To: design team
Subject: Kick-off, reception robot

An operator of office lobbies and exhibition halls wants a two-wheeled, self-balancing reception robot with two gesture arms and a nodding head. It rolls up to visitors, talks, points and leads the way. The operator's own technicians keep the fleet running and pay for every repair, so they want to reach the battery, electronics and wheels with ordinary hand tools and buy wearing parts locally. We'll build 100 a year.

What it must do:
- Stand between 1.3 and 1.7 m tall, and pass an 800 mm door with its arms hanging. Weigh no more than 70 kg.
- Lead at 0.8 m/s or more on dry indoor floors, climb 1:12 ramps and cross 20 mm thresholds.
- Work 8 hours on a charge. The sites have 36 V equipment with 42 V, 5 A chargers.
- Carry 0.3 kg in either hand, at any arm position.
- Stand by itself when switched off, and come back upright after being tilted 20° in any direction. It mustn't fall when its supply fails or somebody presses the emergency stop (ISO 13850).
- Notice stairs and people before it reaches them.
- Press on a trapped finger, arm or foot with no more than 140 N.
- Survive 150 N leant on its head and a 200 N blow on the stop control.

It is a mid-priced product: purchase cost matters, but a robot out of service costs the operator more.

We are a small-lot machine builder. There is no money for hardened moulds or press dies at this volume, and two fitters assemble each robot at a bench.

The designer's answer:

**What the brief turns into**

I budget 55 kg and size the load paths for 63 kg, or 620 N. A 1:12 ramp then asks 620 × 0.083 × 0.255 / 2 = 6.6 N m of each wheel. Tipped straight forward or back, the parked robot puts about half its weight on each support foot, so I take 300 N there. The hardest requirement is not to fall: a balancing machine can't simply be switched off.

**Wheels that roll over a sill**

Small wheels would free space, but they lose too much speed at a threshold. Against a 20 mm edge a 200 mm wheel keeps (80/100)² = 64 % of its energy, and a 510 mm one (235/255)² = 85 %. At 0.8 m/s that leaves 0.20 or 0.27 J/kg, and the climb takes 0.20. So I use 20 inch bicycle tyres, which any cycle shop stocks, on undrilled rims. A spun 3 mm aluminium disc is welded into each rim and held by four M8 screws. The track is 550 mm.

**Geared drive or hub motor**

A hub motor saves the gears, but puts motor, leads and brake inside the part that gets punctures. I keep the motor in the chassis, behind two helical stages of 19:93 and 17:83, 23.9:1 together. At 1 m/s the wheel turns at 37 rpm and the motor at about 900. The drivers limit each wheel to 15 N m rated and 40 peak. At the peak the last mesh carries 40 / 0.0644 = 620 N on a 14 mm face, so the gears are hobbed and case-hardened. The wheel's middle plane overhangs the outer 6205 bearing by 58.5 mm and the bearings stand 37 mm apart. A 310 N wheel load thus puts 800 N on the outer one, which is light duty for it.

**Standing without power**

Fixed castors would catch on sills. One actuator for each support could leave the robot half supported. I choose one 24 V actuator with a self-locking screw. Its two links turn a front and a rear cross shaft, and each shaft carries two struts with rollers. The price is that everything depends on one actuator: if it jams with the struts lifted, the robot is left leaning by 12° on one pair of rollers with its wheel brakes held open, so a second way to drop the struts and close the brakes has to be worked out.

The rollers stand 293 mm ahead of the axle and behind it. With the centre of mass estimated at 550 mm high, the robot tips at 26° in its worst direction. If the whole weight rests on one pair, the rod sees 620 × 208 / 64.4 × 0.99 = 2.0 kN, and the actuator holds 2.5. Each strut is 20 × 3 mm S355 tube. With 300 N on a front roller its bending moment is about 64 N m, or 107 MPa on 597 mm³. Over a corner one strut takes all 620 N, and sees 133 N m / 597 mm³ = 223 MPa, under two thirds of yield. A 16 × 3 mm tube would see 390 MPa there and bend.

For driving, the struts lift by 16°. That takes 19 mm of stroke, 0.5 s at 42 mm/s, and leaves about 30 mm under them and 12° of lean.

**Stopping without toppling**

Cutting the wheels at once would drop the robot. The stop button therefore works through a safety relay. The robot halts in 1.2 s and sets its struts down in 0.5 s, and the contactor opens at 2 s whatever the controller does. If the supply fails, a 28 Wh standby battery does the parking, which takes 24 V × 4 A × 0.5 s = 48 J. It also holds the wheel brakes open until the rollers are nearly down.

**A frame from plates and profile**

A welded frame needs a jig and straightening. I use two 8 mm aluminium cheeks, closed by a base plate, a deck and a rear wall. Four 30 × 30 profile posts rise from the deck to the shoulder beam. Plates are laser-cut, then drilled and tapped in jigs. Slots in the posts hold the board plate and the service panel without more machining.

**Skins without hard tooling**

Injection moulding is ruled out, and hand-laid glass fibre costs labour on every robot. The large skins are 3 mm ABS, vacuum formed, routed and painted. This asks for draft and open shapes, so the body splits into front, rear, flanks and belly. Parts with undercuts or many seats, such as the top cover, scanner scoop, ribs and head, are printed in nylon powder. Arm covers and hands are printed in resin.

**Arms that share their joints**

One turned housing with two 30 × 42 × 7 bearings and a hollow shaft serves both shoulders and the neck. Five identical milled forks carry shoulder roll, elbows and nod. Separate designs would be slightly lighter, but would add spares.

| Joint | Needs, at 0.3 kg (estimate) | Rated |
|---|---|---|
| Shoulder pitch | 6.0 N m | 12 N m, limited to 10 upward and 6 downward |
| Shoulder roll, arm held 45° out | 4.2 N m | 5 N m outward, limited to 3 toward the body |
| Elbow | 2.0 N m | 2 N m |

The payload's share at the elbow is 0.3 × 9.81 × 0.314 = 0.9 N m. A loaded forearm's weight can add up to 2 N m to the elbow's push at the cover's edge, 41 mm from its axis. So the elbow is limited to 3 N m (5 / 0.041 = 122 N); 4 N m would give 146 N. The shoulder pitch's 24 N m peak would press with over 140 N as far as 0.21 m from its axis as a loaded arm comes down. It is limited to 10 N m upward and 6 downward, which brings that to (6 + 6) / 140 = 0.09 m, inside its cap. Of the arm's joints only the shoulder pitch has a brake, so the arms are lowered before their supply is cut.

**Seeing stairs and people**

A depth camera behind the chest port looks down by 25° and should see the floor from about 0.75 m ahead. A halt from 1 m/s takes 1 × 1.2 / 2 = 0.6 m, and the rollers land 0.29 m further on, so it must begin 0.9 m before an edge. Backward there is no such view, so speed drops to 0.3 m/s and four floor sensors guard the tyres' tracks. They look only 0.24 m from the axle, so struts set down at an edge would miss the floor: the sensors must look further out. A scanner and ultrasonic sensors watch for people.

**Power and cables**

A 36 V, 20.8 Ah pack holds 749 Wh, or 94 W for 8 hours, and suits the sites' chargers. Computer, balance board, brakes, fans and lamps take up to 36 + 12 + 20 + 5 = 73 W. Whether driving, servos and losses fit in the other 21 W has to be worked out; if not, the pack must grow. Everything leaving it is fused. Each arm has one 3 mm servo cable, chained from joint to joint. The joint bores are 12 mm, so the 10 × 5 mm plugs pass through. All leads of the front skin meet in one plug.

**Building and repairing it**

The gearboxes are built on their cheeks, and the parking gear on the bench under the deck. The cheeks close over it. Electronics, shoulders and neck follow, then flanks, struts, wheels and arms, and last the front, top, head, rear and belly.

To change the battery, the technician opens the chest hatch, parts the plug, takes out two screws and lifts the front off its two pins. Two more screws free the pack's strap. A wheel comes off after its cover and four screws. Buttons on the back release the brakes of a dead robot and lift its struts.

**Check against the brief**

| Target | Verdict |
|---|---|
| 1.3 to 1.7 m tall | Met, 1.50 m |
| 800 mm door | Met, 708 mm over the cuffs |
| 70 kg | 55 budgeted, 63 in the load cases; to be weighed |
| 0.8 m/s | Met, 1.0 forward |
| 1:12 ramp | Torque met, 6.6 of 15 N m; balance to be tested |
| 20 mm threshold | Forward and rolling, to be tested; missed backward and from rest |
| 8 hours, site chargers | Charger met; run time to be tested |
| 0.3 kg in a hand | To be tested; by estimate the elbow needs all of its 2 N m, so the forearm must get lighter or the servo stronger; at 60° the shoulder roll would need 5.2 N m, more than its rated 5, so it stops at 45° (5.2 × sin 45° / sin 60° = 4.2 N m) |
| Stands when off, 20° tilt | Tipping met over its edges at 26°, on an estimated centre of mass; the shock of dropping back from 20° (620 N × 0.067 m = 42 J) to be worked out; over one corner, where a single strut bears the whole weight at 223 of 355 MPa, to be tested |
| Supply failure, emergency stop | To be tested under a tether, and assessed to ISO 13850 |
| Stairs and people | To be tested; for stairs behind it, the floor sensors must first look further out |
| 140 N on a trapped person | Missed under a strut's low tube (191 N) and under a tyre (310 N), for want of toe guards; under a roller, 138 N by its thrust limit alone, to be tested; the shoulder pitch reaches 140 N only inside its cap; elbow 122 N with a loaded forearm, armpit about 80 N; the arm's figures are estimates |
| 150 N on the head, 200 N on the stop | To be tested; at the head's front edge 150 N asks 150 × 0.097 = 14.6 N m of a nod servo limited to 4, so the head needs end stops, which the model lacks |
| Battery, electronics and wheels with hand tools | Met for battery and wheels; the balance board, low behind the front cross shaft, to be tried |
| Wearing parts bought locally | Met for tyres and standard bearings; missed for servos and actuator, which must be ordered; the operator has to be asked about stocking them |
| Mid-priced | Not costed; to be priced before release |

Two of the open weaknesses need explaining. From rest, a sill asks 61 N m of the two wheels. That needs a body lean of about 19° (620 N × 0.3 m × sin 19°), and the struts leave 12°. At the 0.3 m/s allowed backward there isn't enough speed to roll over it either. So the robot must turn and take sills forward, with a run-up to 0.8 m/s; the room this needs has to be tested, and the operator asked whether that will do. If not, the struts must lift higher and the actuator push harder.

The actuator can also press one roller on a foot. Its rated 500 N would already do so with 500 × 65 / 208 = 156 N. The overload cut-off and the lift button limit how long that lasts, but not the first force. So a current limit holds its thrust to 440 N, or 138 N on the foot before the limit's tolerance and the struts' own weight. Setting the robot upright from 12° puts 620 × 0.3 × sin 12° / 0.29 = 133 N on the rollers and takes 133 × 220 / 70 = 420 N of thrust before friction and acceleration, so both the force on a foot and the righting have to be tested. If friction takes more than the 20 N left, the actuator stalls after a supply failure while the wheel brakes are still held open, and on a ramp the robot could roll away. That has to be ruled out before release, if need be by a higher thrust limit behind toe guards. Under a strut's low tube, 150 mm from its shaft, a foot would still get 440 × 65 / 150 = 191 N. Toe guards must therefore push feet clear of the struts as well as the tyres. The model below doesn't have them yet, and they hold up its release. Their clearance over a sill with the body leaning, from the swinging struts and from the floor sensors' view has to be worked out, and so has their own push on a foot against a wall.

design.py (build123d, millimetres) builds the pieces and their assembly, and ends with product, the parts list, where each made piece names the folder of its shop programs. Its other words: bodies: what moves as one, the first standing still; joins: how the copies of a body hold; joints: a tree, each at 0 in the pose drawn; stops: copies that meet at the end of a range; loops: pins that close a linkage; couples: gears, screws, belts and cables; rolls: how it runs on the floor; cables: drawn only; order: each copy with the way it comes from, and how far; show: about six seconds of the product at work; along: threaded on before the wire is fixed; slings: cloth or cord fast to two bodies; yearly: how many are made in a year; spec: the ratings, loads, sizes and flows of such a product; drives: what moves each axis; tools: tool points with their payload; balances: it walks, flies, swims or balances. Part 1 of 5:

FILE: design.py
"""Two-wheeled, self-balancing reception robot with two gesture arms and a nodding head."""
import math
from bisect import bisect
from contextlib import contextmanager
from functools import cache
from itertools import accumulate

from build123d import *


# The robot faces -y, its left is +x, and the origin lies on the floor under the axle.
# ---------------------------------------------------------------- wheels
TYRE_D, TYRE_W, BEAD_D, TRACK = 510, 52, 406, 550
AXLE_Z = TYRE_D / 2
COVER_R, COVER_FLAT, COVER_RISE, COVER_T, COVER_EYE, COVER_PCD = 218, 88, 8, 2, 124, 150
HUB_CAP_D, HUB_CAP_T = 175, 3
WHEEL_PCD, WHEEL_PILOT = 80, 50  # four M8
RIM_INSIDE, RIM_OUTSIDE, RIM_FLANGE, RIM_WELL, RIM_BED = 25, 30, 6, 199, 197  # ETRTO 406 x 25
VALVE_AT, VALVE_D, VALVE_BEND = 255, 8, 30  # a Schrader valve, bent toward the body
DISC_T, DISC_CONE, DISC_EDGE, DISC_BEND, DISC_WINDOWS = 3, (86, 160), 8.5, 12, (246, 56)  # its cone's radii, its edge's outer face; circle and size of six windows

# ---------------------------------------------------------------- torso skin
# The side profile (y, z) in the middle plane, from the front sill over the neck to the rear one
SPINE = [(-218, 110), (-206, 341), (-187, 531), (-146, 720), (-86, 941), (-47, 1112), (-26, 1192), (8, 1255), (64, 1293), (125, 1302),
         (186, 1288), (232, 1244), (250, 1170), (245, 1050), (226, 780), (208, 480), (188, 110)]
WHITE_HALF, TAPER = 136, 2.2  # half the white shells' width at the floor, and how they widen upward
CROWN, CROWN_AT = 22, 180  # they fall back so far at that x
SHELL, LAP, LAP_GAP, GLUE, SEAM, PAINT_T = 3, 7, 0.8, 0.1, 0.4, 0.05
GROOVE_D, CHEST_SEAM_Z = 1.5, 1210  # the fine seams across the chest, round the collar and down the flanks' corners
SILL, FRONT_END_Y = 170, 70
REAR_END_Z, REAR_TRIM_Y = 1235, 176.5
FLANK_BEVEL = [(-20, -4), (0, 0), (22, 6), (41, 16), (51, 31), (53, 44)]  # (outward, inward) from the white edge
FLANK_SIDE = FLANK_BEVEL[-1][0]
HATCH_W, HATCH_Z0, HATCH_Z1, HATCH_GAP = 302, 738, 1113, 2.5
STILE_IN, STILE_Z, STILE_T, STILE_DEPTH = 10, (645, 1195), 5, 22  # from the white edge
PORT_Z, PORT_D, PORT_HOLE, PORT_PANE = 1031, 92, 86, 80
ARCH_HALF, ARCH_Z0, ARCH_Z1, ARCH_W, ARCH_END = 95, 1155, 1201, 7, 3.2  # it tapers to the cutter's width, not to a point
DOT_PITCH, DOT_Z, DOT_D = 29, 1149, 14
SCOOP_HALF, SCOOP_Z0, SCOOP_Z1, SCOOP_BACK = 106, 684, 715, -127
SCANNER_Y, SCANNER_Z, SCANNER_D, SCANNER_H = -121, 646, 54, 34  # its turret stands forward in the recess, and sees 75 degrees to each side
SONAR_X, SONAR_Z, SONAR_D = (62, 90), 341, 16
FLANK_SONARS, SONAR_TURN = (18, 42), 15  # from the white edge; turned outward so far, their beams of 30 degrees a side pass the tyres
REAR_SONAR_Z, SONAR_L, SLEEVE_L, SLEEVE_BORE, SONAR_CUP, SONAR_SINK = 410, 19, 6, 18, 22, 0.5
SILL_SEAM = (192, 3.5, 182)  # length, width, height
LAMP_EDGE = [(166, 624), (128, 598), (111, 560), (112, 510), (119, 466), (134, 432), (158, 408)]
LAMP_WEB_X, LAMP_Z, LAMP_L = 106, 520, 70
PAN_Z, PAN_TOP, PAN_RIM, PAN_HALF = 105, 167, (-203, 186), 196.5
PAN_FLOOR, PAN_DRAFT, PAN_CORNER, PAN_EDGE = (-120, 105), 3, 45, 20
PAN_SCREWS = [(x, y) for x in (-140, 140) for y in (-55, 55)]
DROP_Z, DROP_TURN, DROP_FLAT, DROP_SEAL = 140, 35, 4, 2  # the floor sensors' height, their turn from the slope toward the side, their flats' depth, their seals
COLLAR_D, COLLAR_BORE, COLLAR_Z, COLLAR_SEAM = 124, 80, 1305, 4
LIFT_AT, LIFT_WAY_Y, LIFT_WAY_D, LIFT_SEAT = (153, 108), 112, 40, 2.5  # the lifting eyes, and the ways to them through the top cover
HINGE_Y, HINGE_Z, HINGE_X, HINGE_R, HATCH_OPEN = -28.5, 1140, 70, 39, 54
CHECK_X, CHECK_Z, CHECK_DEPTH, CHECK_FOOT, CHECK_W = 100, 788, 19, (SCOOP_BACK + 5, 711), 15  # the hatch's check straps
MAGNET_Z = 752
SERVICE_Y, SERVICE_Z, SERVICE_W, SERVICE_H = 214, 960, 210, 150
SERVICE_SCREWS, FAN_X, FAN_DROP, FAN_PITCH, KNOB_X, KNOB_RISE = (905, 1015), 55, 34, 50, 65, 40
KNOBS = {"Main switch": (-KNOB_X, KNOB_RISE), "Stop button": (0, KNOB_RISE), "Charge socket": (KNOB_X, KNOB_RISE), "Release button": (0, -48), "Lift button": (0, -10)}
PANEL_HOLE = 22.3  # IEC 60947 22 mm panel hole
REAR_SCREW_X, TOP_SCREWS = 70, [(-132, 152), (132, 152)]

# ---------------------------------------------------------------- chassis and frame
CHEEK_X, CHEEK_T, BASE_Z, DECK_Z, PLATE = 182, 8, 150, 440, 5
CHEEK_FRONT, CHEEK_REAR, CHEEK_FOOT, LEDGE = -140, 130, 85, 1.2  # the plates stand a ledge proud of what they are screwed to
BASE_SCREWS, DECK_SCREWS, WALL_SCREWS = (-70, 0, 70), (-125, -45, 35, 112), (300, 360, 418)
WALL_Z0, WALL_Z1, WALL_T = 285, 432, 3
DECK_TOP = DECK_Z + PLATE
POST, POST_X, POST_Y, RAIL_Z, SLOT_LIP = 30, 120, (20, 150), 640, 2.2
BEAM_Z, BEAM_T = 1100, 6
SIDE_X, SIDE_T, SIDE_Y, SIDE_SCREWS, TOP_Z = 204, 8, (50, 165), (76, 116, 155), 1222
NECK_POSTS = [(x, y) for x in (-36, 36) for y in (-36, 36)]
FLANK_SCREWS = {"sill": [(-118, 183)], "low": [(-110, 385), (110, 385)], "high": [(62, 1124), (138, 1124)]}
ALL_FLANK_SCREWS = [at for level in FLANK_SCREWS.values() for at in level]
RIB_SCREWS, WAIST_PIN, FRONT_LIFT = {"chest": (45, 46), "low": (40, 155), "high": (40, 170)}, (70, -146), 8
BOARD_Z0, BOARD_Z1, BOARD_T, BOARD_SCREWS = 670, 1085, 2, (700, 1055)
CAMERA_TILT, CAMERA_BEND, CAMERA_RISE, CAMERA_TAB, CAMERA_SCREW = 25, 1030, 30, 44, 13  # the port camera looks down from a tab of the board plate
FRONT_SOCKET = (78, 730)
BATTERY, BATTERY_Y, STRAP_X, TRAY_T, BATTERY_PAD = (215, 80, 155), -94, 126, 2, 3
BALANCE_AT, BALANCE, STANDOFF, STANDOFF_D = (72, 0), (80, 100), 8, 4.2
POWER_Z, POWER = 865, (130, 90)
COMPUTER_Z, CONVERTER_X, CONVERTER_Z, DRIVER_X, DRIVER_Z = 850, 46, 975, 64, 355
# Units on the deck: place, length, height; their feet's holes lie FOOT beyond each end
FOOTED, FOOT = {"Contactor": ((40, 108), 42, 52), "Fuse box": ((-64, 108), 96, 30), "Safety relay": ((106, -24), 96, 70), "Reserve": ((-106, -24), 96, 70)}, 7
CABLE_WAYS, CABLE_WAY_D = [(-75, 60), (75, 60)], 48
WEB_X, WEB_TOP = 32, (-24, 57)
ACTUATOR_SCREWS = [(x, y) for x in (-WEB_X, WEB_X) for y in (-10, 45)]
SPEAKER_X, SPEAKER_Z, SPEAKER_PITCH, DEPTH_PITCH, RIB_Y = 45, 1190, 56, 60, 8

# ---------------------------------------------------------------- wheel drive
# Its frame: z outward from the cheek's inner face, x along the line of the three shafts.
DRIVE_RISE, HELIX, BACKLASH = 50, 15, 0.08
STAGE_1, STAGE_2 = (1.25, 19, 93), (1.5, 17, 83)  # module, pinion, wheel: 23.9 to 1 together
LAY_U = STAGE_2[0] * sum(STAGE_2[1:]) / 2 / math.cos(math.radians(HELIX))
MOTOR_U = LAY_U + STAGE_1[0] * sum(STAGE_1[1:]) / 2 / math.cos(math.radians(HELIX))
MESH_1, MESH_2 = (-23, -12), (-40, -26)
CASE_LOBES, CASE_WALL, CASE_DEPTH, CASE_FLOOR, LID_T = [(0, 76), (LAY_U, 72), (MOTOR_U, 54)], 9, 42, 10, 8
CASE_FLATS = 148
LID_SCREWS = [(0, 155), (0, -155), (0, 108), (0, -108), (1, 85), (1, -85), (2, 72), (2, -72), (2, 0)]  # (lobe, angle)
LID_DOWELS, DOWEL_SLOT = [(0, 180), (2, 22)], (4, 7)  # the lid takes the first dowel in a slot (length, depth) and the second in a reamed hole
SPIGOT_D, HUB_PCD, HUB_FLANGE_D = 70, 90, 110
MOTOR_W, MOTOR_L, MOTOR_FLANGE, MOTOR_PILOT, MOTOR_PCD, MOTOR_SHAFT, MOTOR_SHAFT_L = 80, 112, 9, 70, 90, 14, 30  # 80 frame servo flange, shaft 14 x 30
MOTOR_PIN = 9.5  # the cross hole in its shaft, from the flange's face
AXLE_D, LAY_SEAT, PRESS, ROOT_R, NECK_R = 25, 16, 0.05, 0.6, 1.5
ABUTMENT_D, HUB_KEYWAY = 31, 3.3  # the abutment of a 6205's inner ring; the DIN 6885 hub depth for an 8 x 7 key
HUB_SEAT, LAY_BORE, LAY_FLOAT = 51.98, 22.01, 0.3  # N7 seats of the 6205; the 6900 slide in H7 seats, with that end play
PINION_BORE, GREASE_AT = MOTOR_SHAFT + 0.02, (LAY_U - 20, -40)  # the pinion is bonded on with retaining compound, and pinned
HUB_BEARINGS, FLANGE_Z, KEY_Z, KEYWAY_W = (-10, 27), 76, 64, 7.97
WHEEL_Z = TRACK / 2 - CHEEK_X
COVER_Z = WHEEL_Z + 33

# ---------------------------------------------------------------- parking gear
# It drives only with the struts lifted by PARK_RIDE, where the actuator's upper limit switch is set. They then clear a sill by 30, leave it 12 degrees of lean,
# and catch it on their rollers if it stops balancing. For the rest of the swing the switch is moved, in the crate or on the service stand.
PARK_Y, PARK_Z, PARK_SWING, PARK_RIDE, PARK_D = 85, 195, 70, 16, 16
CRANK_L, CRANK_RISE, CRANK_T, CROSSHEAD_Z, LINK_T = 70, 15, 12, 335, 5  # lifted by PARK_RIDE, crank and link stand nearly square
STRUT_X, STRUT_OUT, STRUT_REACH, TIP_D = 230, 54, 208, 30
STRUT_LEAN, STRUT_LEG, STRUT_JOG, JOG_RISE, STRUT_BEND = 5, 171, 76, 6, 40  # heel and jog stand clear, so that the rollers touch first
TIP_BLADE, TIP_NECK, TIP_SPIGOT, TIP_PIN, TIP_AXLE = 6, 19, 20, 10, (6, 24)
ROLLER_PLAY, ROLLER_HUB, ROLLER_POCKET = 0.2, 6.5, 12
CRANK_END, *CRANK_LIFTED = ((PARK_Y - CRANK_L * math.cos(math.radians(CRANK_RISE - a)), PARK_Z + CRANK_L * math.sin(math.radians(CRANK_RISE - a))) for a in (0, PARK_RIDE, PARK_SWING))
LINK_L, ROD_L = math.hypot(CRANK_END[0], CROSSHEAD_Z - CRANK_END[1]), 140
RIDE_STROKE, PARK_STROKE = (CROSSHEAD_Z - z - math.sqrt(LINK_L ** 2 - y ** 2) for y, z in CRANK_LIFTED)
BRAKE_LEAD = 4  # the brakes' contact opens this far before the rod's upper end, which it doesn't reach on soft tyres
SHAFT_HALF, STRUT_PIN_X, STRUT_D, STRUT_WALL = 218, 210, 20, 3

# ---------------------------------------------------------------- arms and neck
SHOULDER_Y, SHOULDER_Z, ARM_PITCH, UPPER_ARM, FOREARM = 100, 1160, 9, 285, 224
NECK_Y, NECK_Z = 140, 1355
# Joint module: z outward from the plate that carries it
JOINT_PILOT, JOINT_PCD, JOINT_FLANGE, JOINT_NOSE, JOINT_END, SHAFT_PCD, JOINT_SERVO_L = 50, 62, 72, 30, 42, 23, 78
JOINT_BEARING, SHAFT_PILOT, DRIVE_PINS = (30, 42, 7), 16, [(-11.5, 0), (11.5, 0)]
# Housing and servo each have a pilot in the plate's bore, 1 apart, and share a dowel, so both clamp on the plate whatever its thickness. The hollow bolt clamps
# output, inner rings and spacer against the shaft's shoulder. The servo's own bearing alone locates them: both outer rings slide, with JOINT_FLOAT each way.
HOUSING_PILOT, SERVO_PILOT, JOINT_DOWEL, DOWEL_L = 5, 2, 5, 16
JOINT_REAR, JOINT_FLOAT, BOLT_D, BOLT_L, BOLT_TAP = 4 - SIDE_T, 0.8, 16, 100, 22
JOINT_BORE, BUS_PLUG = 12, (10, 5, 6)  # the four-pole plugs of the servos' bus (width, thickness, depth) pass the bore
FORK_REACH, FORK_W, FORK_GAP, FORK_LEG, FORK_BASE, FORK_EYE = 46, 44, 50.1, 4, 6, 14
SERVO_W, SERVO_D, SERVO_HEAD, SERVO_TAIL, HORN_PCD = 34, 44, 17, 45, 18
ROLL_W, ROLL_HEAD, ROLL_TAIL, ELBOW_CABLE = 42, 21, 63, (9, 27)  # the larger servo of the shoulder's roll; where the wrist's lead passes the fork
TAIL_HOLES = [(x, y) for x in (-12, 12) for y in (-16, 16)]
TUBE_D, TUBE_WALL, SOCKET_D, SOCKET_L, SOCKET_FLOOR, SOCKET_PIN, SOCKET_TAP = 25, 1.5, 34, 28, 4, 11, 20
COLLAR_L, COLLAR_PIN, COLLAR_TAP, COLLAR_DOWN, ROLL_TAP = 22, 7, 16, 140, 40  # the covers' second anchors: a collar on the upper tube, a hole in the roll servo's side
WRIST_L, WRIST_PCD = 44, 25
ARM_X = SIDE_X + SIDE_T + JOINT_END + FORK_REACH
NECK_PLATE_Z = NECK_Z - FORK_REACH - JOINT_END
NECK_SPACER_L, NECK_SPACER_TAP = NECK_PLATE_Z - SIDE_T - TOP_Z - BEAM_T, 12
UPPER_TUBE = UPPER_ARM - ROLL_TAIL - SERVO_TAIL - 2 * SOCKET_FLOOR
FORE_TUBE = FOREARM - FORK_REACH - WRIST_L - 2 * SOCKET_FLOOR
CAP_PROFILE = [(99.5, -30), (98, 0), (95, 22), (85, 41), (61, 54), (0, 60)]  # (radius, outward from the fork's base)
CAP_WALL, CAP_POCKET, CAP_DROP, CAP_RIM = 2.5, 47, 8, -15.5
ARMPIT = 24  # from here down, cap and web are open behind the arm, which stays 25 from the flank
# Cover rows: (down the arm, front, back, inner, outer, fullness)
SHOULDER_ROWS = [(-43, -44, 44, -43, 43, 2.5), (20, -45, 45, -44, 44, 2.5), (70, -45, 46, -44, 45, 2.5), (121, -44, 47, -44, 46, 2.5)]
RIBBED_ROWS = [(121.5, -42, 46, -43, 45, 2.5), (180, -39, 48, -43, 45, 2.6), (245, -33, 50, -43, 44, 2.8), (285, -33, 50, -42, 43, 3),
               (301, -30, 48, -40, 41, 3), (312, -24, 46, -38, 39, 3), (321, -13, 43, -36, 37, 3)]
FOREARM_ROWS = [(41, -31, 45, -38, 38, 2.9), (90, -32, 43, -37, 38, 2.9), (160, -32, 37, -34, 35, 2.9), (226, -30, 33, -31, 32, 2.9)]
RIB_FIRST, RIB_PITCH, RIB_COUNT, RIB_GROOVE = 160, 12, 13, (5, 1.8)
COVER_WALL, SADDLE_T, SADDLE_W = 2.5, 3, 40
SHOULDER_TIES = [(y, -108) for y in (-26, 26)]
INNER_TIES = [(y, -52) for y in (-33, 33)]
RIBBED_TIES = [(x, z) for z in (-140, -254) for x in (-31, 31)]
FOREARM_TIES = [(x, z) for z in (-88, -138) for x in (-23, 23)]
CUFF_AT, CUFF_R, CUFF_NECK, CUFF_BORE = (19, 0, -38), 35, 44, 34
HAND_SCREW = (-20, 0, -36)
PALM_AT, PALM = (2, -15, -58), (30, 33, 25)
FINGER_D, FINGERS = 14, [(-20, 118), (-6.5, 123), (7, 126), (20.5, 125)]  # (outward, reach)
THUMB = [(22, 4, -66), (31, 10, -86), (28, 8, -103)]

# ---------------------------------------------------------------- head, from the neck's pitch axis
HEAD_ROWS = [(-126, -77, 77, -43, 112, 2.1), (-100, -84, 84, -46, 123, 2.1), (-60, -92, 92, -45, 139, 2.2), (0, -97, 97, -44, 149, 2.2),
             (60, -92, 92, -45, 139, 2.2), (100, -84, 84, -46, 123, 2.1), (126, -77, 77, -43, 112, 2.1)]
HEAD_WALL, HEAD_END, VISOR_T, VISOR = 3, 6.5, 2, (199, -22, 112)
EAR_X, EAR_Z, EAR_CANT, EAR_R, EAR_FACE, EAR_L, EAR_DISC, EAR_PCD = 104, 37, 8, 87, 66, 31, 108, 94
EYE_X, EYE_Y, EYE_Z, EYE_TURN, EYE_D, EYE_LENS, EYE_RING_L = 64, -91, 55, 10, 57, 48, 9
EYE_BOARD_D, EYE_FLOOR, EYE_SCREW, EYE_LUG = 52, 20, 12, 33
EAR_MAGNETS = [(-45, 0), (45, 0)]
BROW_Z, BROW_Y, BROW_D = 100, -70, 10
HOOD_W, HOOD_Z, HOOD_Y = 38, (90, 122), -91  # the raised hood of the brow camera
HEAD_PLATE_BACK, HEAD_PLATE_T, HEAD_SCREWS, MIC_Y = 62, 3, [(x, z) for x in (-28, 28) for z in (65, 90)], 35
MIC_Z, MIC_PORTS, MIC_SCREW, MIC_GASKET = 130, (-30, -10, 10, 30), 20, 1.5

# ---------------------------------------------------------------- fasteners
PITCH = {3: 0.5, 4: 0.7, 5: 0.8, 6: 1, 8: 1.25, 12: 1.75, 16: 2}
CLEAR = {3: 3.4, 4: 4.5, 5: 5.5, 6: 6.6, 8: 9}
HEAD = {3: (5.5, 2.5), 4: (7, 3), 5: (8.5, 4), 6: (10, 5), 8: (13, 6)}  # head, key
SUNK_D, PILOT, PCB = 6.72, 2.3, 1.6  # an M3 countersink, the pilot of a 2.9 tapping screw, a board's thickness

LOW, HIGH = (Align.CENTER, Align.CENTER, Align.MIN), (Align.CENTER, Align.CENTER, Align.MAX)
X, Y, Z = Vector(1, 0, 0), Vector(0, 1, 0), Vector(0, 0, 1)


# ---------------------------------------------------------------- features
def polar(r, angle, u=0):
    return u + r * math.cos(math.radians(angle)), r * math.sin(math.radians(angle))


def circle(d, count=4, first=45, u=0):
    return [polar(d / 2, first + 360 * k / count, u) for k in range(count)]


def corners(w, h):
    return [(x * w / 2, y * h / 2) for x in (-1, 1) for y in (-1, 1)]


def facing(at, way, across=None):
    """A place whose z points that way."""
    return Location(Plane(at, x_dir=across, z_dir=way))


def block(x, y, z, mode=Mode.ADD):
    """A box between two values on each axis."""
    with Locations((min(x), min(y), min(z))):
        Box(*(abs(b - a) for a, b in (x, y, z)), align=Align.MIN, mode=mode)


def posts(points, way, d, length, mode=Mode.ADD):
    """Cylinders that start at the points and run that way."""
    with Locations(*[facing(p, way) for p in points]):
        Cylinder(d / 2, length, align=LOW, mode=mode)


def holes(points, way, d, depth):
    posts(points, way, d, depth, Mode.SUBTRACT)


def tapped(points, way, d, depth):
    """Blind tapped holes, drilled three pitches deeper than the thread."""
    holes(points, way, d, depth)
    holes(points, way, round(d - PITCH[d], 1), depth + 3 * PITCH[d])


def seat(at, way, d, depth):
    """A bore with a lead-in."""
    holes([at], way, d, depth)
    with Locations(facing(at, way)):
        Cone(d / 2 + 0.5, d / 2, 0.5, align=LOW, mode=Mode.SUBTRACT)


def countersunk(points, way, depth):
    """Holes for M3 countersunk screws whose heads lie at the points."""
    holes([Vector(p) - way * 2 for p in points], way, CLEAR[3], depth + 2)
    with Locations(*[facing(Vector(p) - way * 3, way) for p in points]):
        Cone(SUNK_D / 2 + 3, 1.2, SUNK_D / 2 + 1.8, align=LOW, mode=Mode.SUBTRACT)


def lift(points, z):
    return [(x, y, z) for x, y in points]


def chamfered(profile, lead_in):
    """A half section (radius, z), drawn anticlockwise, with its outside corners chamfered."""
    points = []
    for a, b, c in zip(profile[-1:] + profile, profile, profile[1:] + profile[:1]):
        back, on = Vector(a) - Vector(b), Vector(c) - Vector(b)
        broken = lead_in and b[0] > 0 and on.cross(back).Z > 0 and abs(back.get_angle(on) - 90) < 1 and min(back.length, on.length) >= 2.4 * lead_in
        points += [tuple(Vector(b) + v.normalized() * lead_in)[:2] for v in (back, on)] if broken else [b]
    return points


def turned(profile, lead_in=0.5, roots=()):
    """roots: inside corners that are rounded for the quench, as (radius, corners)."""
    with BuildSketch(Plane.XZ) as half:
        Polygon(*chamfered(profile, lead_in), align=None)
        for r, spots in roots:
            fillet([v for v in half.vertices() if any(math.dist((v.X, v.Y), p) < 0.01 for p in spots)], r)
    revolve(half.sketch, Axis.Z)


def sleeve(bore, d, z0, z1, lead_in=0.5):
    turned([(bore / 2, z0), (d / 2, z0), (d / 2, z1), (bore / 2, z1)], lead_in)


def folded(path, width, t):
    """A strip along y, bent at the corners of its middle line (x, z), with an inside radius of its thickness."""
    with BuildSketch(Plane.XZ) as edge:
        with BuildLine():
            FilletPolyline(*path, radius=1.5 * t)
        trace(line_width=t)
    extrude(edge.sketch, width / 2, both=True)


def groove(points, outward):
    """A fine seam through points of a face, as a ball cutter leaves it."""
    path = Edge.make_spline(points)
    return Solid.sweep(Face(Wire.make_circle(GROOVE_D / 2, Plane(path @ 0, x_dir=(path % 0).cross(outward).cross(path % 0), z_dir=path % 0))), path)


def teeth(module, count, z0, z1, hand):
    """A helical gear's toothed body; half way up, a tooth points along +x."""
    beta = math.radians(HELIX)
    r, alpha = module * count / 2 / math.cos(beta), math.atan(math.tan(math.radians(20)) / math.cos(beta))
    base, root, tip, involute = r * math.cos(alpha), r - 1.25 * module, r + module, lambda a: math.tan(a) - a
    half = lambda q: math.degrees((math.pi / 2 / count - BACKLASH / 2 / r) + involute(alpha) - involute(math.acos(min(base / q, 1))))
    twist, step, edges = hand * math.degrees((z1 - z0) * math.tan(beta) / r), 360 / count, []
    radii = [root + (tip - root) * k / 4 for k in range(5)]
    for mid in (k * step - twist / 2 for k in range(count)):
        up, down = ([Vector(*polar(q, mid + s * half(q)), z0) for q in radii[::-s]] for s in (-1, 1))
        edges += [Edge.make_spline(up), Edge.make_line(up[-1], down[0]), Edge.make_spline(down),
                  Edge.make_line(down[-1], Vector(*polar(root, mid + step - half(root)), z0))]
    return Solid.extrude_linear_with_rotation(Face(Wire(edges)), (0, 0, z0), (0, 0, z1 - z0), twist)


def pitch_r(module, count):
    return module * count / 2 / math.cos(math.radians(HELIX))


# ---------------------------------------------------------------- lofted bodies
def section(x, y0, y1, z0, z1, n, mid, slope, side):
    """The outline across X at x: y0 to y1 wide at height mid, z0 to z1 high. n: 2 an ellipse, 3 full, 6 nearly square; (above, below) if they differ. Both halves lean in from mid by slope, the draft."""
    y, half, edges = (y0 + y1) / 2, (y1 - y0) / 2, []
    for high, power in zip((z1 - mid, z0 - mid), n if isinstance(n, tuple) else (n, n)):
        if abs(high) < 1e-6:
            edges.append(Edge.make_line((x, y1, mid), (x, y0, mid)))
            continue
        lean = min(slope * abs(high), 0.6 * half)
        turns = [k * math.pi / 400 for k in range(401)]
        rise = [abs(math.sin(t)) ** (2 / power) if 0 < k < 400 else 0 for k, t in enumerate(turns)]
        fine = [Vector(x, y + (half - lean * r) * math.copysign(abs(math.cos(t)) ** (2 / power), math.cos(t)), mid + high * r) for t, r in zip(turns, rise)]
        run = [0, *accumulate((b - a).length for a, b in zip(fine, fine[1:]))]
        spots = [(bisect(run, s := run[-1] * k / 12) - 1, s) for k in range(1, 12)]
        points = [fine[0], *(fine[i] + (fine[i + 1] - fine[i]) * ((s - run[i]) / (run[i + 1] - run[i])) for i, s in spots), fine[-1]]
        ways = [Vector(0, -lean, way * high).normalized() * (run[-1] / 12) for way in (1, -1)]
        edges.append(Edge.make_spline(points, ways, parameters=list(range(13)), scale=False))
    return Wire([edges[side < 0], Edge.make_line((x, y0, mid), (x, y1, mid))] if side else edges)


def rounded(s, depth, how):
    """Rows that close the end s over depth: a "dome", a barrel about "y" or "z" (which narrows at its tip, for draft), or "flat" with an edge of that radius."""
    x, y0, y1, z0, z1, n, mid = s
    y, out = (y0 + y1) / 2, []
    for f in (0.12, 0.2, 0.3, 0.4, 0.5, 0.6, 0.7, 0.8, 0.87, 0.93, 0.97, 0.99, 1):
        fy, fz = {"dome": (f, f), "y": (1, f), "z": (f, 1 - (1 - f) ** 4 * 1.3), "flat": (1, 1)}[how]
        edge = abs(depth) * (1 - f) * (how == "flat")
        out.append((x + depth * (1 - math.sqrt(1 - f * f)), y + (y0 - y) * fy + edge, y + (y1 - y) * fy - edge, mid + (z0 - mid) * fz + edge, mid + (z1 - mid) * fz - edge, n, mid))
    return out


def even(rows):
    """Rows at even steps, on curves that pass through the given ones and never overshoot them: a loft through uneven sections bulges."""
    flat = [(*r[:5], *(r[5] if isinstance(r[5], tuple) else (r[5], r[5])), r[6]) for r in rows]
    steps = [math.hypot(b[0] - a[0], max(abs(v - u) for u, v in zip(a[1:5], b[1:5]))) for a, b in zip(flat, flat[1:])]
    rates = [[(v - u) / h for u, v in zip(a, b)] for a, b, h in zip(flat, flat[1:], steps)]
    slopes = [rates[0], *([2 * p * q / (p + q) if p * q > 0 else 0 for p, q in zip(a, b)] for a, b in zip(rates, rates[1:])), rates[-1]]
    out, count = [], min(max(round(sum(steps) / 15), 20), 40)
    for i in range(count):
        s, k = i * sum(steps) / (count - 1), 0
        while k < len(steps) - 1 and s > steps[k]:
            s, k = s - steps[k], k + 1
        t, h = s / steps[k], steps[k]
        r = [(1 + 2 * t) * (1 - t) ** 2 * a + t * (1 - t) ** 2 * h * p + t * t * (3 - 2 * t) * b + t * t * (t - 1) * h * q for a, b, p, q in zip(flat[k], flat[k + 1], slopes[k], slopes[k + 1])]
        out.append((*r[:5], (r[5], r[6]), r[7]))
    return out


def laid(rows, wall, start, end, past):
    rows = [(*r[:5], r[5] if len(r) > 5 else 2.5, r[6] if len(r) > 6 else (r[3] + r[4]) / 2) for r in rows]
    if wall:
        slope = lambda k, i: (rows[min(k + 1, len(rows) - 1)][i] - rows[max(k - 1, 0)][i]) / (rows[min(k + 1, len(rows) - 1)][0] - rows[max(k - 1, 0)][0])
        rows = [(r[0], *(r[i] + wall * math.hypot(1, slope(k, i)) * (1 if i % 2 else -1) for i in range(1, 5)), *r[5:]) for k, r in enumerate(rows)]
    for way, how in ((1, start), (-1, end)):
        first, rest = (rows[0], rows[1:]) if way > 0 else (rows[-1], rows[-2::-1])
        first = (first[0] + way * (wall if how else -past * bool(wall)), *first[1:])
        rows = ((rounded(first, way * max(how[0] - wall, 1), how[1]) if how else [first]) + rest)[::way]
    return even(rows)


def body(rows, wall=0.0, start=None, end=None, side=0, past=1.0, draft=1.5, at=Plane.XY):
    """A smooth solid along X through rows (x, y0, y1, z0, z1, n, mid); n and mid may be left off; mid = z0 (a flat bottom) is for solid bodies with square or dome ends only.
    start, end: (depth, "dome", "y", "z" or "flat") closes that end inside the first or last x, round or with an edge radius, and the next row lies further in than depth; None cuts it square and leaves it open.
    With wall: the room inside, which runs past an open end. side: 1 or -1 gives only what lies above or below mid; a room then reaches 1 past it, so that a half shell is the one less the other. at: where X, Y and Z lie."""
    rows = [(*r[:6], r[6] - side * bool(wall)) for r in laid(rows, wall, start, end, past)]
    near = [(rows[max(k - 1, 0)], rows[min(k + 1, len(rows) - 1)]) for k in range(len(rows))]
    steep = [min(math.hypot(1, max(abs(b[1] - a[1]), abs(b[2] - a[2])) / (b[0] - a[0])), 4) for a, b in near]
    return Solid.make_loft([at * section(*r, math.tan(math.radians(draft)) * s, side) for r, s in zip(rows, steep)])


# ---------------------------------------------------------------- torso skin
@cache
def stations(count=56):
    """Points at even steps along the spine, each with its inward normal."""
    line = Edge.make_spline([(0, y, z) for y, z in SPINE])
    return [(line @ (k / count), (line % (k / count)).cross(X)) for k in range(count + 1)]


def ring(spot):
    """A closed outline round the torso's side profile; spot turns a station into a point."""
    points = [spot(p, n) for p, n in stations()]
    return Wire([Edge.make_spline(points, parameters=list(range(len(points)))), Edge.make_line(points[-1], points[0])])


def edge_x(z):
    """Half the width of the white shells at that height."""
    return WHITE_HALF + z * math.tan(math.radians(TAPER))


def crown(x):
    return CROWN * (x / CROWN_AT) ** 2


@cache
def belt(under=0.0):
    """The crowned body whose front, top and back are the white shells, that far under their outside."""
    depth = lambda x: crown(x) + under * math.hypot(1, 2 * CROWN * x / CROWN_AT ** 2)
    return Solid.make_loft([ring(lambda p, n: p + n * depth(x) + Vector(x, 0, 0)) for x in (-200, 0, 200)])


FLANK_AT = Pos(WHITE_HALF, 0, 0) * Rot(0, TAPER, 0)  # the left flank's x = 0 is the white shells' edge


def bevel():
    return Edge.make_spline([(x, d, 0) for x, d in FLANK_BEVEL], [(1, 0.2, 0), (0.05, 1, 0)])


def flank_spot(p, n, at):
    """Where a point of the bevel lies at a station, in the left flank's frame."""
    q = p + n * (crown(edge_x(p.Z)) + SHELL + LAP_GAP + at.Y)
    return Vector(at.X, q.Y, q.Z / math.cos(math.radians(TAPER)))


@cache
def dish(under=0.0):
    """The left flank's body in its own frame, that far under its outside."""
    rows = [bevel() @ (k / 7) + (Z * under).cross(bevel() % (k / 7)) for k in range(8)]
    return Solid.make_loft([ring(lambda p, n: flank_spot(p, n, at)) for at in rows])


def at_height(line, z):
    a, b = next((a, b) for a, b in zip(line, line[1:]) if b.Z >= z)
    return a + (b - a) * ((z - a.Z) / (b.Z - a.Z))


def on_face(x, z, rear=False):
    """The point of the white shell's outside, front or rear."""
    return at_height([p + n * crown(x) + X * x for p, n in stations(400)][::-1 if rear else 1], z)


def square_to_face(z):
    """A place on the front's middle line, with z along its normal and y upward."""
    return facing(on_face(0, z), X.cross(on_face(0, z + 2) - on_face(0, z - 2)), X)


def on_crest(x, y):
    """The point of the top cover's outside."""
    line = [p + n * crown(x) + X * x for p, n in stations(400) if p.Z > TOP_Z]
    a, b = next((a, b) for a, b in zip(line, line[1:]) if b.Y >= y)
    return a + (b - a) * ((y - a.Y) / (b.Y - a.Y))


def lift_ways():
    """Places on the top cover over the lifting eyes, with z along its normal."""
    y = LIFT_WAY_Y
    return [facing(on_crest(x, y), (on_crest(x + 5, y) - on_crest(x - 5, y)).cross(on_crest(x, y + 5) - on_crest(x, y - 5))) for x in (LIFT_AT[0], -LIFT_AT[0])]


def chest_seam():
    return [on_face((edge_x(CHEST_SEAM_Z) + 2) * k / 6, CHEST_SEAM_Z) - Y * 0.1 for k in range(-6, 7)]


def flank_x(z, under=0):
    """The flat side of the left flank."""
    return edge_x(z) + (FLANK_SIDE - under) / math.cos(math.radians(TAPER))


def on_bevel(out, z):
    """The point of the left flank's front corner, that far out from the white edge, in the flank's frame."""
    at = min((bevel() @ (k / 200) for k in range(201)), key=lambda v: abs(v.X - out))
    return at_height([flank_spot(p, n, at) for p, n in stations(400)], z)


def flank_sonars():
    """The transducers' places in the left flank's frame."""
    return [facing(on_bevel(out, SONAR_Z), (*polar(1, SONAR_TURN - 90), 0)) for out in FLANK_SONARS]


def flank_seam():
    """From the sill up to the outer transducer."""
    low, high = SILL - 2, SONAR_Z - SONAR_D
    return [on_bevel(FLANK_SONARS[1], low + (high - low) * k / 3) + X * 0.1 for k in range(4)]


def shell_sonars(rear=False):
    """The transducers' places in the front or the rear shell."""
    way = Y if rear else -Y
    return [facing(on_face(s * x, REAR_SONAR_Z if rear else SONAR_Z, rear) - way * SONAR_SINK, way) for s in (1, -1) for x in SONAR_X]


def in_flank(point):
    return (FLANK_AT.inverse() * Pos(point)).position


def white_outline(top=1320):
    """The white shells as seen from the front."""
    with BuildSketch(Plane.XZ) as outline:
        Polygon((-edge_x(SILL), SILL), (edge_x(SILL), SILL), (edge_x(top), top), (-edge_x(top), top), align=None)
    return outline.sketch


def lamp_outline(grow=0.0):
    with BuildSketch(Plane.XZ) as outline:
        with BuildLine():
            edge = Spline(*[(x - grow, z + grow * (z - LAMP_Z) / 100) for x, z in LAMP_EDGE])
            Polyline(edge @ 1, (195, (edge @ 1).Y), (195, (edge @ 0).Y), edge @ 0)
        make_face()
    return outline.sketch


def scoop_outline(grow=0.0):
    with BuildSketch(Plane.XZ) as outline:
        with BuildLine():
            half, top = SCOOP_HALF + grow, SCOOP_Z1 + 2 + grow
            Polyline((-half, SCOOP_Z1 - 10 - grow), (-half, top), (half, top), (half, SCOOP_Z1 - 10 - grow))
            ThreePointArc((half, SCOOP_Z1 - 10 - grow), (0, SCOOP_Z0 - 2 - grow), (-half, SCOOP_Z1 - 10 - grow))
        make_face()
        fillet(outline.vertices(), 4 + grow)
    return outline.sketch


def arch_outline():
    rise = ARCH_Z1 - ARCH_Z0
    slope = 2 * math.degrees(math.atan2(rise, ARCH_HALF))
    end = lambda s, turn: (s * polar(ARCH_END / 2, turn - slope, ARCH_HALF)[0], ARCH_Z0 + polar(ARCH_END / 2, turn - slope)[1])
    with BuildSketch(Plane.XZ) as arch:
        with BuildLine():
            for k in (-1, 1):
                ThreePointArc(end(-1, 90 * k), (0, ARCH_Z1 + k * ARCH_W / 2), end(1, 90 * k))
                ThreePointArc(end(k, 90), end(k, 0), end(k, -90))
        make_face()
    return arch.sketch


def front_openings():
    """Hatch, arched sound slot, depth camera and transducers."""
    with BuildSketch(Plane.XZ) as openings:
        with Locations((0, (HATCH_Z0 + HATCH_Z1) / 2)):
            RectangleRounded(HATCH_W, HATCH_Z1 - HATCH_Z0, 9)
        add(Plane.XZ.to_local_coords(arch_outline()))
        with Locations(*[(k * DOT_PITCH, DOT_Z) for k in (-1, 0, 1)]):
            Circle(DOT_D / 2)
        with Locations(*[(s * x, SONAR_Z) for s in (-1, 1) for x in SONAR_X]):
            Circle(SONAR_D / 2 + GLUE)
    return openings.sketch


def sill_seam():
    length, width, z = SILL_SEAM
    with BuildSketch(Plane.XZ) as seam:
        with Locations((0, z)):
            SlotOverall(length, width)
    return seam.sketch


def rear_openings():
    """The service window and the air inlets"""
    with BuildSketch(Plane.XZ) as openings:
        with Locations((0, SERVICE_Z)):
            RectangleRounded(SERVICE_W, SERVICE_H, 12)
        with Locations((0, 330)), GridLocations(110, 16, 2, 5):
            SlotOverall(90, 6)
    return openings.sketch


def across(sketch, y0, y1):
    """A front view drawn out between two depths."""
    return [Solid.extrude(Pos(0, y0, 0) * face, Y * (y1 - y0)) for face in sketch.faces()]


def rear_screws(level):
    return [on_face(s * REAR_SCREW_X, {"low": DECK_TOP, "high": BEAM_Z + BEAM_T}[level] + 8, True) - Y * 0.5 for s in (-1, 1)]


@cache
def make_front_shell():
    with BuildPart() as shell:
        add(belt())
        add(belt(SHELL), mode=Mode.SUBTRACT)
        add(across(white_outline(), -300, FRONT_END_Y), mode=Mode.INTERSECT)
        for opening in (front_openings(), sill_seam(), scoop_outline(), lamp_outline(), lamp_outline().mirror(Plane.YZ)):
            add(across(opening, -300, 30), mode=Mode.SUBTRACT)
        add(groove(chest_seam(), -Y), mode=Mode.SUBTRACT)
    return shell.part


def stile_line(z):
    return on_face(edge_x(z) - STILE_IN, z)


def stile_at(side):
    """A stile stands square to the shell: x runs up it, and y outward."""
    foot, head, middle = *map(stile_line, STILE_Z), sum(STILE_Z) / 2
    x, sided = stile_line(middle).X, lambda v: Vector(side * v.X, v.Y, v.Z)
    outward = (on_face(x + 5, middle) - on_face(x - 5, middle)).cross(head - foot)
    return facing(sided(foot), sided(head - foot).cross(sided(outward)), sided(head - foot))


@cache
def make_stile():
    """Bonded on edge behind the narrow strip on each side of the hatch, and on past both its corners"""
    heights = [STILE_Z[0] + (STILE_Z[1] - STILE_Z[0]) * k / 22 for k in range(23)]
    line = Edge.make_spline([(*tuple((stile_at(1).inverse() * Pos(stile_line(z))).position)[:2], 0) for z in heights])
    under = lambda depth, steps: [line @ (k / 22) + (line % (k / 22)).cross(Z) * (SHELL + 1.5 * GLUE + depth) for k in steps]
    with BuildPart() as stile:
        with BuildSketch():
            with BuildLine():
                Spline(*under(0, range(23)))
                Spline(*under(STILE_DEPTH, range(2, 21)))
                for end, back in ((0, 2), (22, 20)):
                    Polyline(*under(0, [end]), *under(8, [end]), *under(STILE_DEPTH, [back]))
            make_face()
        extrude(amount=STILE_T / 2, both=True)
    return stile.part


@cache
def make_rear_shell():
    with BuildPart() as shell:
        add(belt())
        add(belt(SHELL), mode=Mode.SUBTRACT)
        add(across(white_outline(REAR_END_Z), REAR_TRIM_Y, 300), mode=Mode.INTERSECT)
        add(across(rear_openings(), NECK_Y, 300), mode=Mode.SUBTRACT)
        countersunk(rear_screws("low") + rear_screws("high"), -Y, 6)
        holes([place.position + Y * 5 for place in shell_sonars(True)], -Y, SONAR_D + 2 * GLUE, 15)
    return shell.part


@cache
def make_top_cover():
    plate = TOP_Z + BEAM_T
    with BuildPart(mode=Mode.PRIVATE) as room:
        add(belt(SHELL))
        posts(lift(TOP_SCREWS, plate), Z, 14, 90, Mode.SUBTRACT)
        with Locations(*lift_ways()):
            Cylinder(LIFT_WAY_D / 2 + 4.5, 2 * (LIFT_SEAT + 4), mode=Mode.SUBTRACT)
    with BuildPart() as cover:
        add(belt())
        add(room.part, mode=Mode.SUBTRACT)
        add(across(white_outline(), FRONT_END_Y + SEAM, 300), mode=Mode.INTERSECT)
        block((-200, 200), (0, 300), (0, plate), Mode.SUBTRACT)
        block((-200, 200), (NECK_Y + 20, 300), (0, REAR_END_Z + SEAM), Mode.SUBTRACT)
        with Locations((0, NECK_Y, 0)):
            add(collar())
        holes([(0, NECK_Y, plate)], Z, COLLAR_BORE, 100)
        holes(lift(TOP_SCREWS, plate), Z, CLEAR[4], 100)
        holes(lift(TOP_SCREWS, plate + 4), Z, 8.5, 100)
        with Locations(*lift_ways()):
            Cylinder(LIFT_WAY_D / 2, 20, mode=Mode.SUBTRACT)
            Cylinder(LIFT_WAY_D / 2 + 2.8, 2 * LIFT_SEAT, mode=Mode.SUBTRACT)
    return cover.part


def collar():
    with BuildPart(mode=Mode.PRIVATE) as band:
        r, z, seam = COLLAR_D / 2, COLLAR_Z, COLLAR_Z - COLLAR_SEAM
        turned([(r - 4, z - 22), (r, z - 22), (r, seam - GROOVE_D), (r - 1, seam - GROOVE_D), (r - 1, seam), (r, seam), (r, z),
                (COLLAR_BORE / 2 - 1, z), (COLLAR_BORE / 2 - 1, z - 6), (r - 4, z - 6)], 1)
    return band.part


def flank(side):
    axis = in_flank(X) - in_flank(X * 0)
    with BuildPart() as shell:
        add(dish())
        add(dish(SHELL), mode=Mode.SUBTRACT)
        block((-LAP, 80), (-300, 300), (SILL, 1400), Mode.INTERSECT)
        for y, z, d in flank_bores():
            holes([(FLANK_SIDE - 16, y, z)], X, d, 30)
        for place in flank_sonars():
            holes([(place * Pos(0, 0, 6)).position], -place.z_axis.direction, SONAR_D + 2 * GLUE, 26)
        countersunk([in_flank((flank_x(z) - 0.2, y, z)) for y, z in ALL_FLANK_SCREWS], -axis, 5)
        add(groove(flank_seam(), X - Y), mode=Mode.SUBTRACT)
        if side < 0:
            mirror(about=Plane.YZ, mode=Mode.REPLACE)
    return shell.part


def flank_bores():
    """Ways for the wheel's hub, the shoulder and the struts' hubs (y, z, diameter), in the flank's frame"""
    ways = [(0, AXLE_Z, HUB_FLANGE_D + 5), (SHOULDER_Y, SHOULDER_Z, JOINT_FLANGE + 5), (-PARK_Y, PARK_Z, 30), (PARK_Y, PARK_Z, 30)]
    return [(y, round(in_flank((flank_x(z), y, z)).Z), d) for y, z, d in ways]


@cache
def make_left_flank():
    return flank(1)


@cache
def make_right_flank():
    return flank(-1)


def flank_pad(level, start):
    """It fills the gap from the frame to the leaning flank"""
    length = flank_x(FLANK_SCREWS[level][0][1], SHELL) - start
    with BuildPart() as pad:
        Cylinder(8, length + 2, align=LOW)
        split(bisect_by=Plane((0, 0, length), z_dir=(-math.tan(math.radians(TAPER)), 0, 1)), keep=Keep.BOTTOM)
        holes([(0, 0, 0)], Z, CLEAR[3], 30)
    return pad.part


@cache
def make_sill_pad():
    return flank_pad("sill", CHEEK_X + CHEEK_T)


@cache
def make_low_pad():
    return flank_pad("low", CHEEK_X + CHEEK_T)


@cache
def make_high_pad():
    return flank_pad("high", SIDE_X + SIDE_T)


def sonar_seat(places, room, side=1):
    """Cups on a web, bonded behind a shell. They aim the transducers, which are pushed in from outside against their floors, and pushed out again from behind"""
    way, depth = -places[0].z_axis.direction, SONAR_L + 2
    fronts, floors = ([place.position + way * z for place in places] for z in (-6, SONAR_L - 1))
    ends = min(floors, key=lambda p: p.X), max(floors, key=lambda p: p.X)
    with BuildPart() as seat_:
        posts(fronts, way, SONAR_CUP, depth + 6)
        with Locations(facing(ends[0], ends[1] - ends[0], Z)):
            Box(12, 4, (ends[1] - ends[0]).length, align=LOW)
        add(room, mode=Mode.INTERSECT)
        holes(fronts, way, SLEEVE_BORE, SONAR_L + 6)
        holes(fronts, way, SONAR_D - 3, depth + 16)
        if side < 0:
            mirror(about=Plane.YZ, mode=Mode.REPLACE)
    return seat_.part


@cache
def make_front_sonar_seat():
    return sonar_seat(shell_sonars(), belt(SHELL + GLUE))


@cache
def make_rear_sonar_seat():
    return sonar_seat(shell_sonars(True), belt(SHELL + GLUE))


@cache
def make_left_sonar_seat():
    return sonar_seat(flank_sonars(), dish(SHELL + GLUE))


@cache
def make_right_sonar_seat():
    return sonar_seat(flank_sonars(), dish(SHELL + GLUE), -1)


def drop_sensors():
    """Their places on the flats of the belly pan's four corners. Each looks past its strut at the outer edge of a tyre's track, 240 from the axle"""
    places = []
    for top, floor in zip(PAN_RIM, PAN_FLOOR):
        slope = (top - floor) / (PAN_TOP - PAN_Z)
        for s in (1, -1):
            end, side = Vector(0, math.copysign(1, slope), -abs(slope)).normalized(), Vector(s, 0, -math.tan(math.radians(PAN_DRAFT))).normalized()
            corner = Axis(Vector(s * PAN_HALF, top, PAN_TOP) - (end + side) * (PAN_CORNER / (1 + end.dot(side))), end.cross(side))
            way = end.rotate(Axis((0, 0, 0), corner.direction), DROP_TURN)
            at = corner.position + way * (PAN_CORNER - DROP_FLAT)
            places.append(facing(at + corner.direction * ((DROP_Z - at.Z) / corner.direction.Z), way, corner.direction))
    return places


def pan(under=0.0):
    """The belly pan's body, that far under its outside, and higher than its rim."""

    def outline(z):
        ends = []
        for top, floor in zip(PAN_RIM, PAN_FLOOR):
            slope = (top - floor) / (PAN_TOP - PAN_Z)
            ends.append(floor + slope * (z - PAN_Z) - math.copysign(under * math.hypot(1, slope), slope))
        half = PAN_HALF - under - (PAN_TOP - z) * math.tan(math.radians(PAN_DRAFT))
        return Wire.make_polygon([(-half, ends[0], z), (half, ends[0], z), (half, ends[1], z), (-half, ends[1], z)])

    with BuildPart(mode=Mode.PRIVATE) as tub:
        add(Solid.make_loft([outline(PAN_Z + under), outline(PAN_TOP + 60)], ruled=True))
        fillet(tub.edges().group_by(Axis.Z)[1], PAN_CORNER - under)
        fillet(tub.faces().sort_by(Axis.Z)[0].edges(), PAN_EDGE - under)
        for place in drop_sensors():
            split(bisect_by=Plane(place).offset(-under), keep=Keep.BOTTOM)
    return tub.part


@cache
def make_belly_pan():
    with BuildPart() as tray:
        add(pan())
        add(pan(SHELL), mode=Mode.SUBTRACT)
        block((-300, 300), (-400, 400), (0, PAN_TOP), Mode.INTERSECT)
        holes(lift(PAN_SCREWS, PAN_Z), Z, CLEAR[4], SHELL)
        with Locations(*drop_sensors()):
            Cylinder(PANEL_HOLE / 2, 4 * SHELL, mode=Mode.SUBTRACT)
    return tray.part


@cache
def make_pan_spacer():
    with BuildPart() as spacer:
        sleeve(6, 12, 0, BASE_Z - PLATE - PAN_Z - SHELL, 0)
    return spacer.part


def hatch_outline():
    """In the hatch's frame, whose origin is the middle of the port."""
    low, high = ((square_to_face(PORT_Z).inverse() * Pos(on_face(90, z))).position.Y for z in (HATCH_Z0 + HATCH_GAP, HATCH_Z1 - HATCH_GAP))
    with BuildSketch() as outline:
        with Locations((0, (low + high) / 2)):
            RectangleRounded(HATCH_W - 2 * HATCH_GAP, round(high - low) - 4, 7)
        Circle(PORT_HOLE / 2 + GLUE, mode=Mode.SUBTRACT)
    return outline.sketch


def in_hatch(shape):
    return shape.transform_shape(Matrix(square_to_face(PORT_Z).inverse().wrapped.Transformation()))


@cache
def make_hatch():
    with BuildPart() as hatch:
        extrude(hatch_outline(), 50, both=True)
        add(in_hatch(belt()), mode=Mode.INTERSECT)
        add(in_hatch(belt(SHELL)), mode=Mode.SUBTRACT)
    return hatch.part


@cache
def make_port_ring():
    with BuildPart() as bezel:
        pane, r = PORT_PANE / 2 + GLUE, PORT_D / 2
        turned([(pane - 3, -8), (PORT_HOLE / 2, -8), (PORT_HOLE / 2, 0.2), (r, 0.2), (r, 2), (r - 2, 4), (pane, 4), (pane, 0), (pane - 3, 0)])
    return bezel.part


@cache
def make_port_window():
    with BuildPart() as pane:
        Cylinder(PORT_PANE / 2, 3, align=LOW)
    return pane.part

@cache
def make_hatch_hinge():
    """Two swan necks on a bar that is bonded to the hatch"""
    with BuildPart() as hinge:
        with BuildSketch(Plane.YZ) as neck:
            with Locations((HINGE_Y, HINGE_Z)):
                Circle(HINGE_R + 3)
                Circle(HINGE_R - 3, mode=Mode.SUBTRACT)
                Polygon((0, 0), polar(90, -130), polar(90, -85), polar(90, -45), align=None, mode=Mode.INTERSECT)
                Rectangle(HINGE_R + 2, 6, rotation=-47, align=(Align.MIN, Align.CENTER))
                Circle(4.5)
        for s in (-1, 1):
            extrude(Pos(s * HINGE_X, 0, 0) * neck.sketch, 4, both=True)
        block((-85, 85), (-70, HINGE_Y - 7), (HINGE_Z - HINGE_R - 16, HINGE_Z - HINGE_R + 2))
        add(belt(SHELL + GLUE), mode=Mode.INTERSECT)
        holes([(-90, HINGE_Y, HINGE_Z)], X, 4.4, 180)
    return hinge.part


CHECK_AT = square_to_face(CHECK_Z) * Pos(0, 0, -CHECK_DEPTH)


@cache
def make_hatch_bar():
    """Bonded across the hatch's foot: it stiffens it and takes the check straps"""
    with BuildPart() as bar:
        with Locations(CHECK_AT):
            Box(2 * CHECK_X + 30, 26, CHECK_DEPTH, align=LOW)
        add(belt(SHELL + 2.5), mode=Mode.SUBTRACT)
        seats, way = [(CHECK_AT * Pos(s * CHECK_X, 0, 0)).position for s in (-1, 1)], CHECK_AT.z_axis.direction
        with Locations(CHECK_AT):
            Box(2 * CHECK_X, 4, CHECK_DEPTH, align=LOW)
        posts(seats, way, CHECK_W, CHECK_DEPTH)
        add(belt(SHELL + GLUE), mode=Mode.INTERSECT)
        holes(seats, way, PILOT, 8.6)
    return bar.part


@cache
def make_chest_rib():
    """Bonded behind the chest: it carries the hatch, the depth camera and the speakers"""
    floor, (x, y) = BEAM_Z + BEAM_T, RIB_SCREWS["chest"]
    with BuildPart() as rib:
        block((-122, 122), (RIB_Y, RIB_Y + 4), (floor, 1215))
        block((-95, 95), (RIB_Y, RIB_Y + 4), (floor + 10, HINGE_Z - 10), Mode.SUBTRACT)
        for s in (-1, 1):
            block((s * x - 6, s * x + 6), (RIB_Y, y + 8), (floor, floor + 9))
            block((s * x - 2, s * x + 2), (RIB_Y, RIB_Y + 16), (floor, DOT_Z))
            block((s * 116, s * 122), (-60, RIB_Y), (1122, 1215))
            for near, far in ((4.3, 10), (-4.3, -10)):
                block((s * HINGE_X + near, s * HINGE_X + far), (HINGE_Y - 6, RIB_Y), (HINGE_Z - 6, HINGE_Z + 6))
        add(belt(SHELL + GLUE), mode=Mode.INTERSECT)
        camera = [(s * DEPTH_PITCH / 2, RIB_Y - 12, DOT_Z) for s in (-1, 1)]
        posts(camera, Y, 10, 12)
        holes([(s * SPEAKER_X, RIB_Y, SPEAKER_Z) for s in (-1, 1)], Y, 14, 4)
        holes(camera + [(s * SPEAKER_X + k * SPEAKER_PITCH / 2, RIB_Y, SPEAKER_Z) for s in (-1, 1) for k in (-1, 1)], Y, CLEAR[3], 16)
        holes([(-85, HINGE_Y, HINGE_Z)], X, 4.05, 170)
        holes([(s * x, y, floor) for s in (-1, 1)], Z, 5, 9)
    return rib.part


@cache
def make_waist_rib():
    """It drops over two pins in the deck, so that the front lifts off once its plug and the chest rib's two screws are out"""
    x, y = WAIST_PIN
    with BuildPart() as rib:
        block((-100, 100), (-220, y + 9), (DECK_TOP, DECK_TOP + 5))
        block((-100, 100), (-220, -180), (DECK_TOP, DECK_TOP + 26))
        posts([(s * x, y, DECK_TOP) for s in (-1, 1)], Z, 14, 9)
        add(belt(SHELL + GLUE), mode=Mode.INTERSECT)
        for s in (-1, 1):
            seat((s * x, y, DECK_TOP), Z, 6.4, 9)
    return rib.part


def rear_rib(level, floor):
    x, y = RIB_SCREWS[level]
    with BuildPart() as rib:
        block((-85, 85), (y - 8, 300), (floor, floor + 5))
        for s in (-1, 1):
            block((s * REAR_SCREW_X - 8, s * REAR_SCREW_X + 8), (y + 12, 300), (floor, floor + 16))
        add(belt(SHELL + 0.02), mode=Mode.INTERSECT)
        holes([(s * x, y, floor) for s in (-1, 1)], Z, CLEAR[4], 5)
        holes(rear_screws(level), -Y, 4, 13)
    return rib.part


@cache
def make_low_rear_rib():
    return rear_rib("low", DECK_TOP)


@cache
def make_high_rear_rib():
    return rear_rib("high", BEAM_Z + BEAM_T)


@cache
def make_scoop():
    """The shallow recess in which the scanner's turret shows, with its shelf, the hatch's catch and the seats of its check straps."""
    with BuildPart(mode=Mode.PRIVATE) as plug:
        add(across(scoop_outline(-0.2), -200, SCOOP_BACK + 4))
        add(belt(), mode=Mode.INTERSECT)
    with BuildPart(mode=Mode.PRIVATE) as recess:
        with BuildSketch(Plane.XY.offset(SCOOP_Z0 - 5)):
            with BuildLine():
                lip = on_face(SCOOP_HALF, SCOOP_Z1)
                ThreePointArc((-lip.X, lip.Y), (0, SCOOP_BACK), (lip.X, lip.Y))
                Polyline((lip.X, lip.Y), (lip.X, -200), (-lip.X, -200), (-lip.X, lip.Y))
            make_face()
        extrude(amount=50)
        add(across(scoop_outline(-2), -210, 0), mode=Mode.INTERSECT)
    with BuildPart() as scoop:
        add(across(scoop_outline(6), -200, SCOOP_BACK + 5))
        block((-33, 33), (-200, SCANNER_Y + 30), (SCANNER_Z - 4, SCOOP_Z0))
        add(belt(SHELL + GLUE), mode=Mode.INTERSECT)
        add(plug.part)
        with Locations(square_to_face(MAGNET_Z) * Pos(0, -13, -SHELL - 3.2)):
            Box(24, 46, 9, align=HIGH)
            with Locations((0, 6, 0)):
                Box(5, 34, 40, align=HIGH)
        add(recess.part, mode=Mode.SUBTRACT)
        block((-29, 29), (SCANNER_Y - 29, 0), (SCANNER_Z, SCANNER_Z + SCANNER_H + 1), Mode.SUBTRACT)
        block((-29, 29), (SCANNER_Y - 6, 0), (SCANNER_Z, SCOOP_Z0 + 1), Mode.SUBTRACT)
        holes([(0, SCANNER_Y, SCANNER_Z)], Z, SCANNER_D + 1, SCOOP_Z1 - SCANNER_Z - 1)
        holes([(s * 20, SCANNER_Y, SCANNER_Z - 4) for s in (-1, 1)], Z, CLEAR[3], 4)
        holes([(s * CHECK_X, *CHECK_FOOT) for s in (-1, 1)], -Y, PILOT, 9)
        with Locations(square_to_face(MAGNET_Z) * Pos(0, 0, -SHELL - 3)):
            Cylinder(5.1, 3.1, align=HIGH, mode=Mode.SUBTRACT)
    return scoop.part


def lamp(side):
    """A corner lamp's diffuser, with a bonding flange and a web for its light strip."""
    with BuildPart(mode=Mode.PRIVATE) as flange:
        add(across(lamp_outline(7), -300, 0))
        block((0, edge_x(LAMP_EDGE[-1][1]) - LAP - 2), (-300, 0), (0, 1000), Mode.INTERSECT)
        add(belt(SHELL + 2), mode=Mode.SUBTRACT)
        block((LAMP_WEB_X, LAMP_WEB_X + 3), (-220, on_face(LAMP_WEB_X, LAMP_Z).Y + 26), (LAMP_Z - LAMP_L / 2 - 2, LAMP_Z + LAMP_L / 2 + 2))
        add(belt(SHELL + GLUE), mode=Mode.INTERSECT)
    with BuildPart() as lens:
        add(across(lamp_outline(-1), -300, 0))
        add(across(white_outline(), -310, 10), mode=Mode.INTERSECT)
        add(belt(0.4), mode=Mode.INTERSECT)
        add(belt(SHELL + 0.3), mode=Mode.SUBTRACT)
        add(flange.part)
        if side < 0:
            mirror(about=Plane.YZ, mode=Mode.REPLACE)
    return lens.part


@cache
def make_left_lamp():
    return lamp(1)


@cache
def make_right_lamp():
    return lamp(-1)
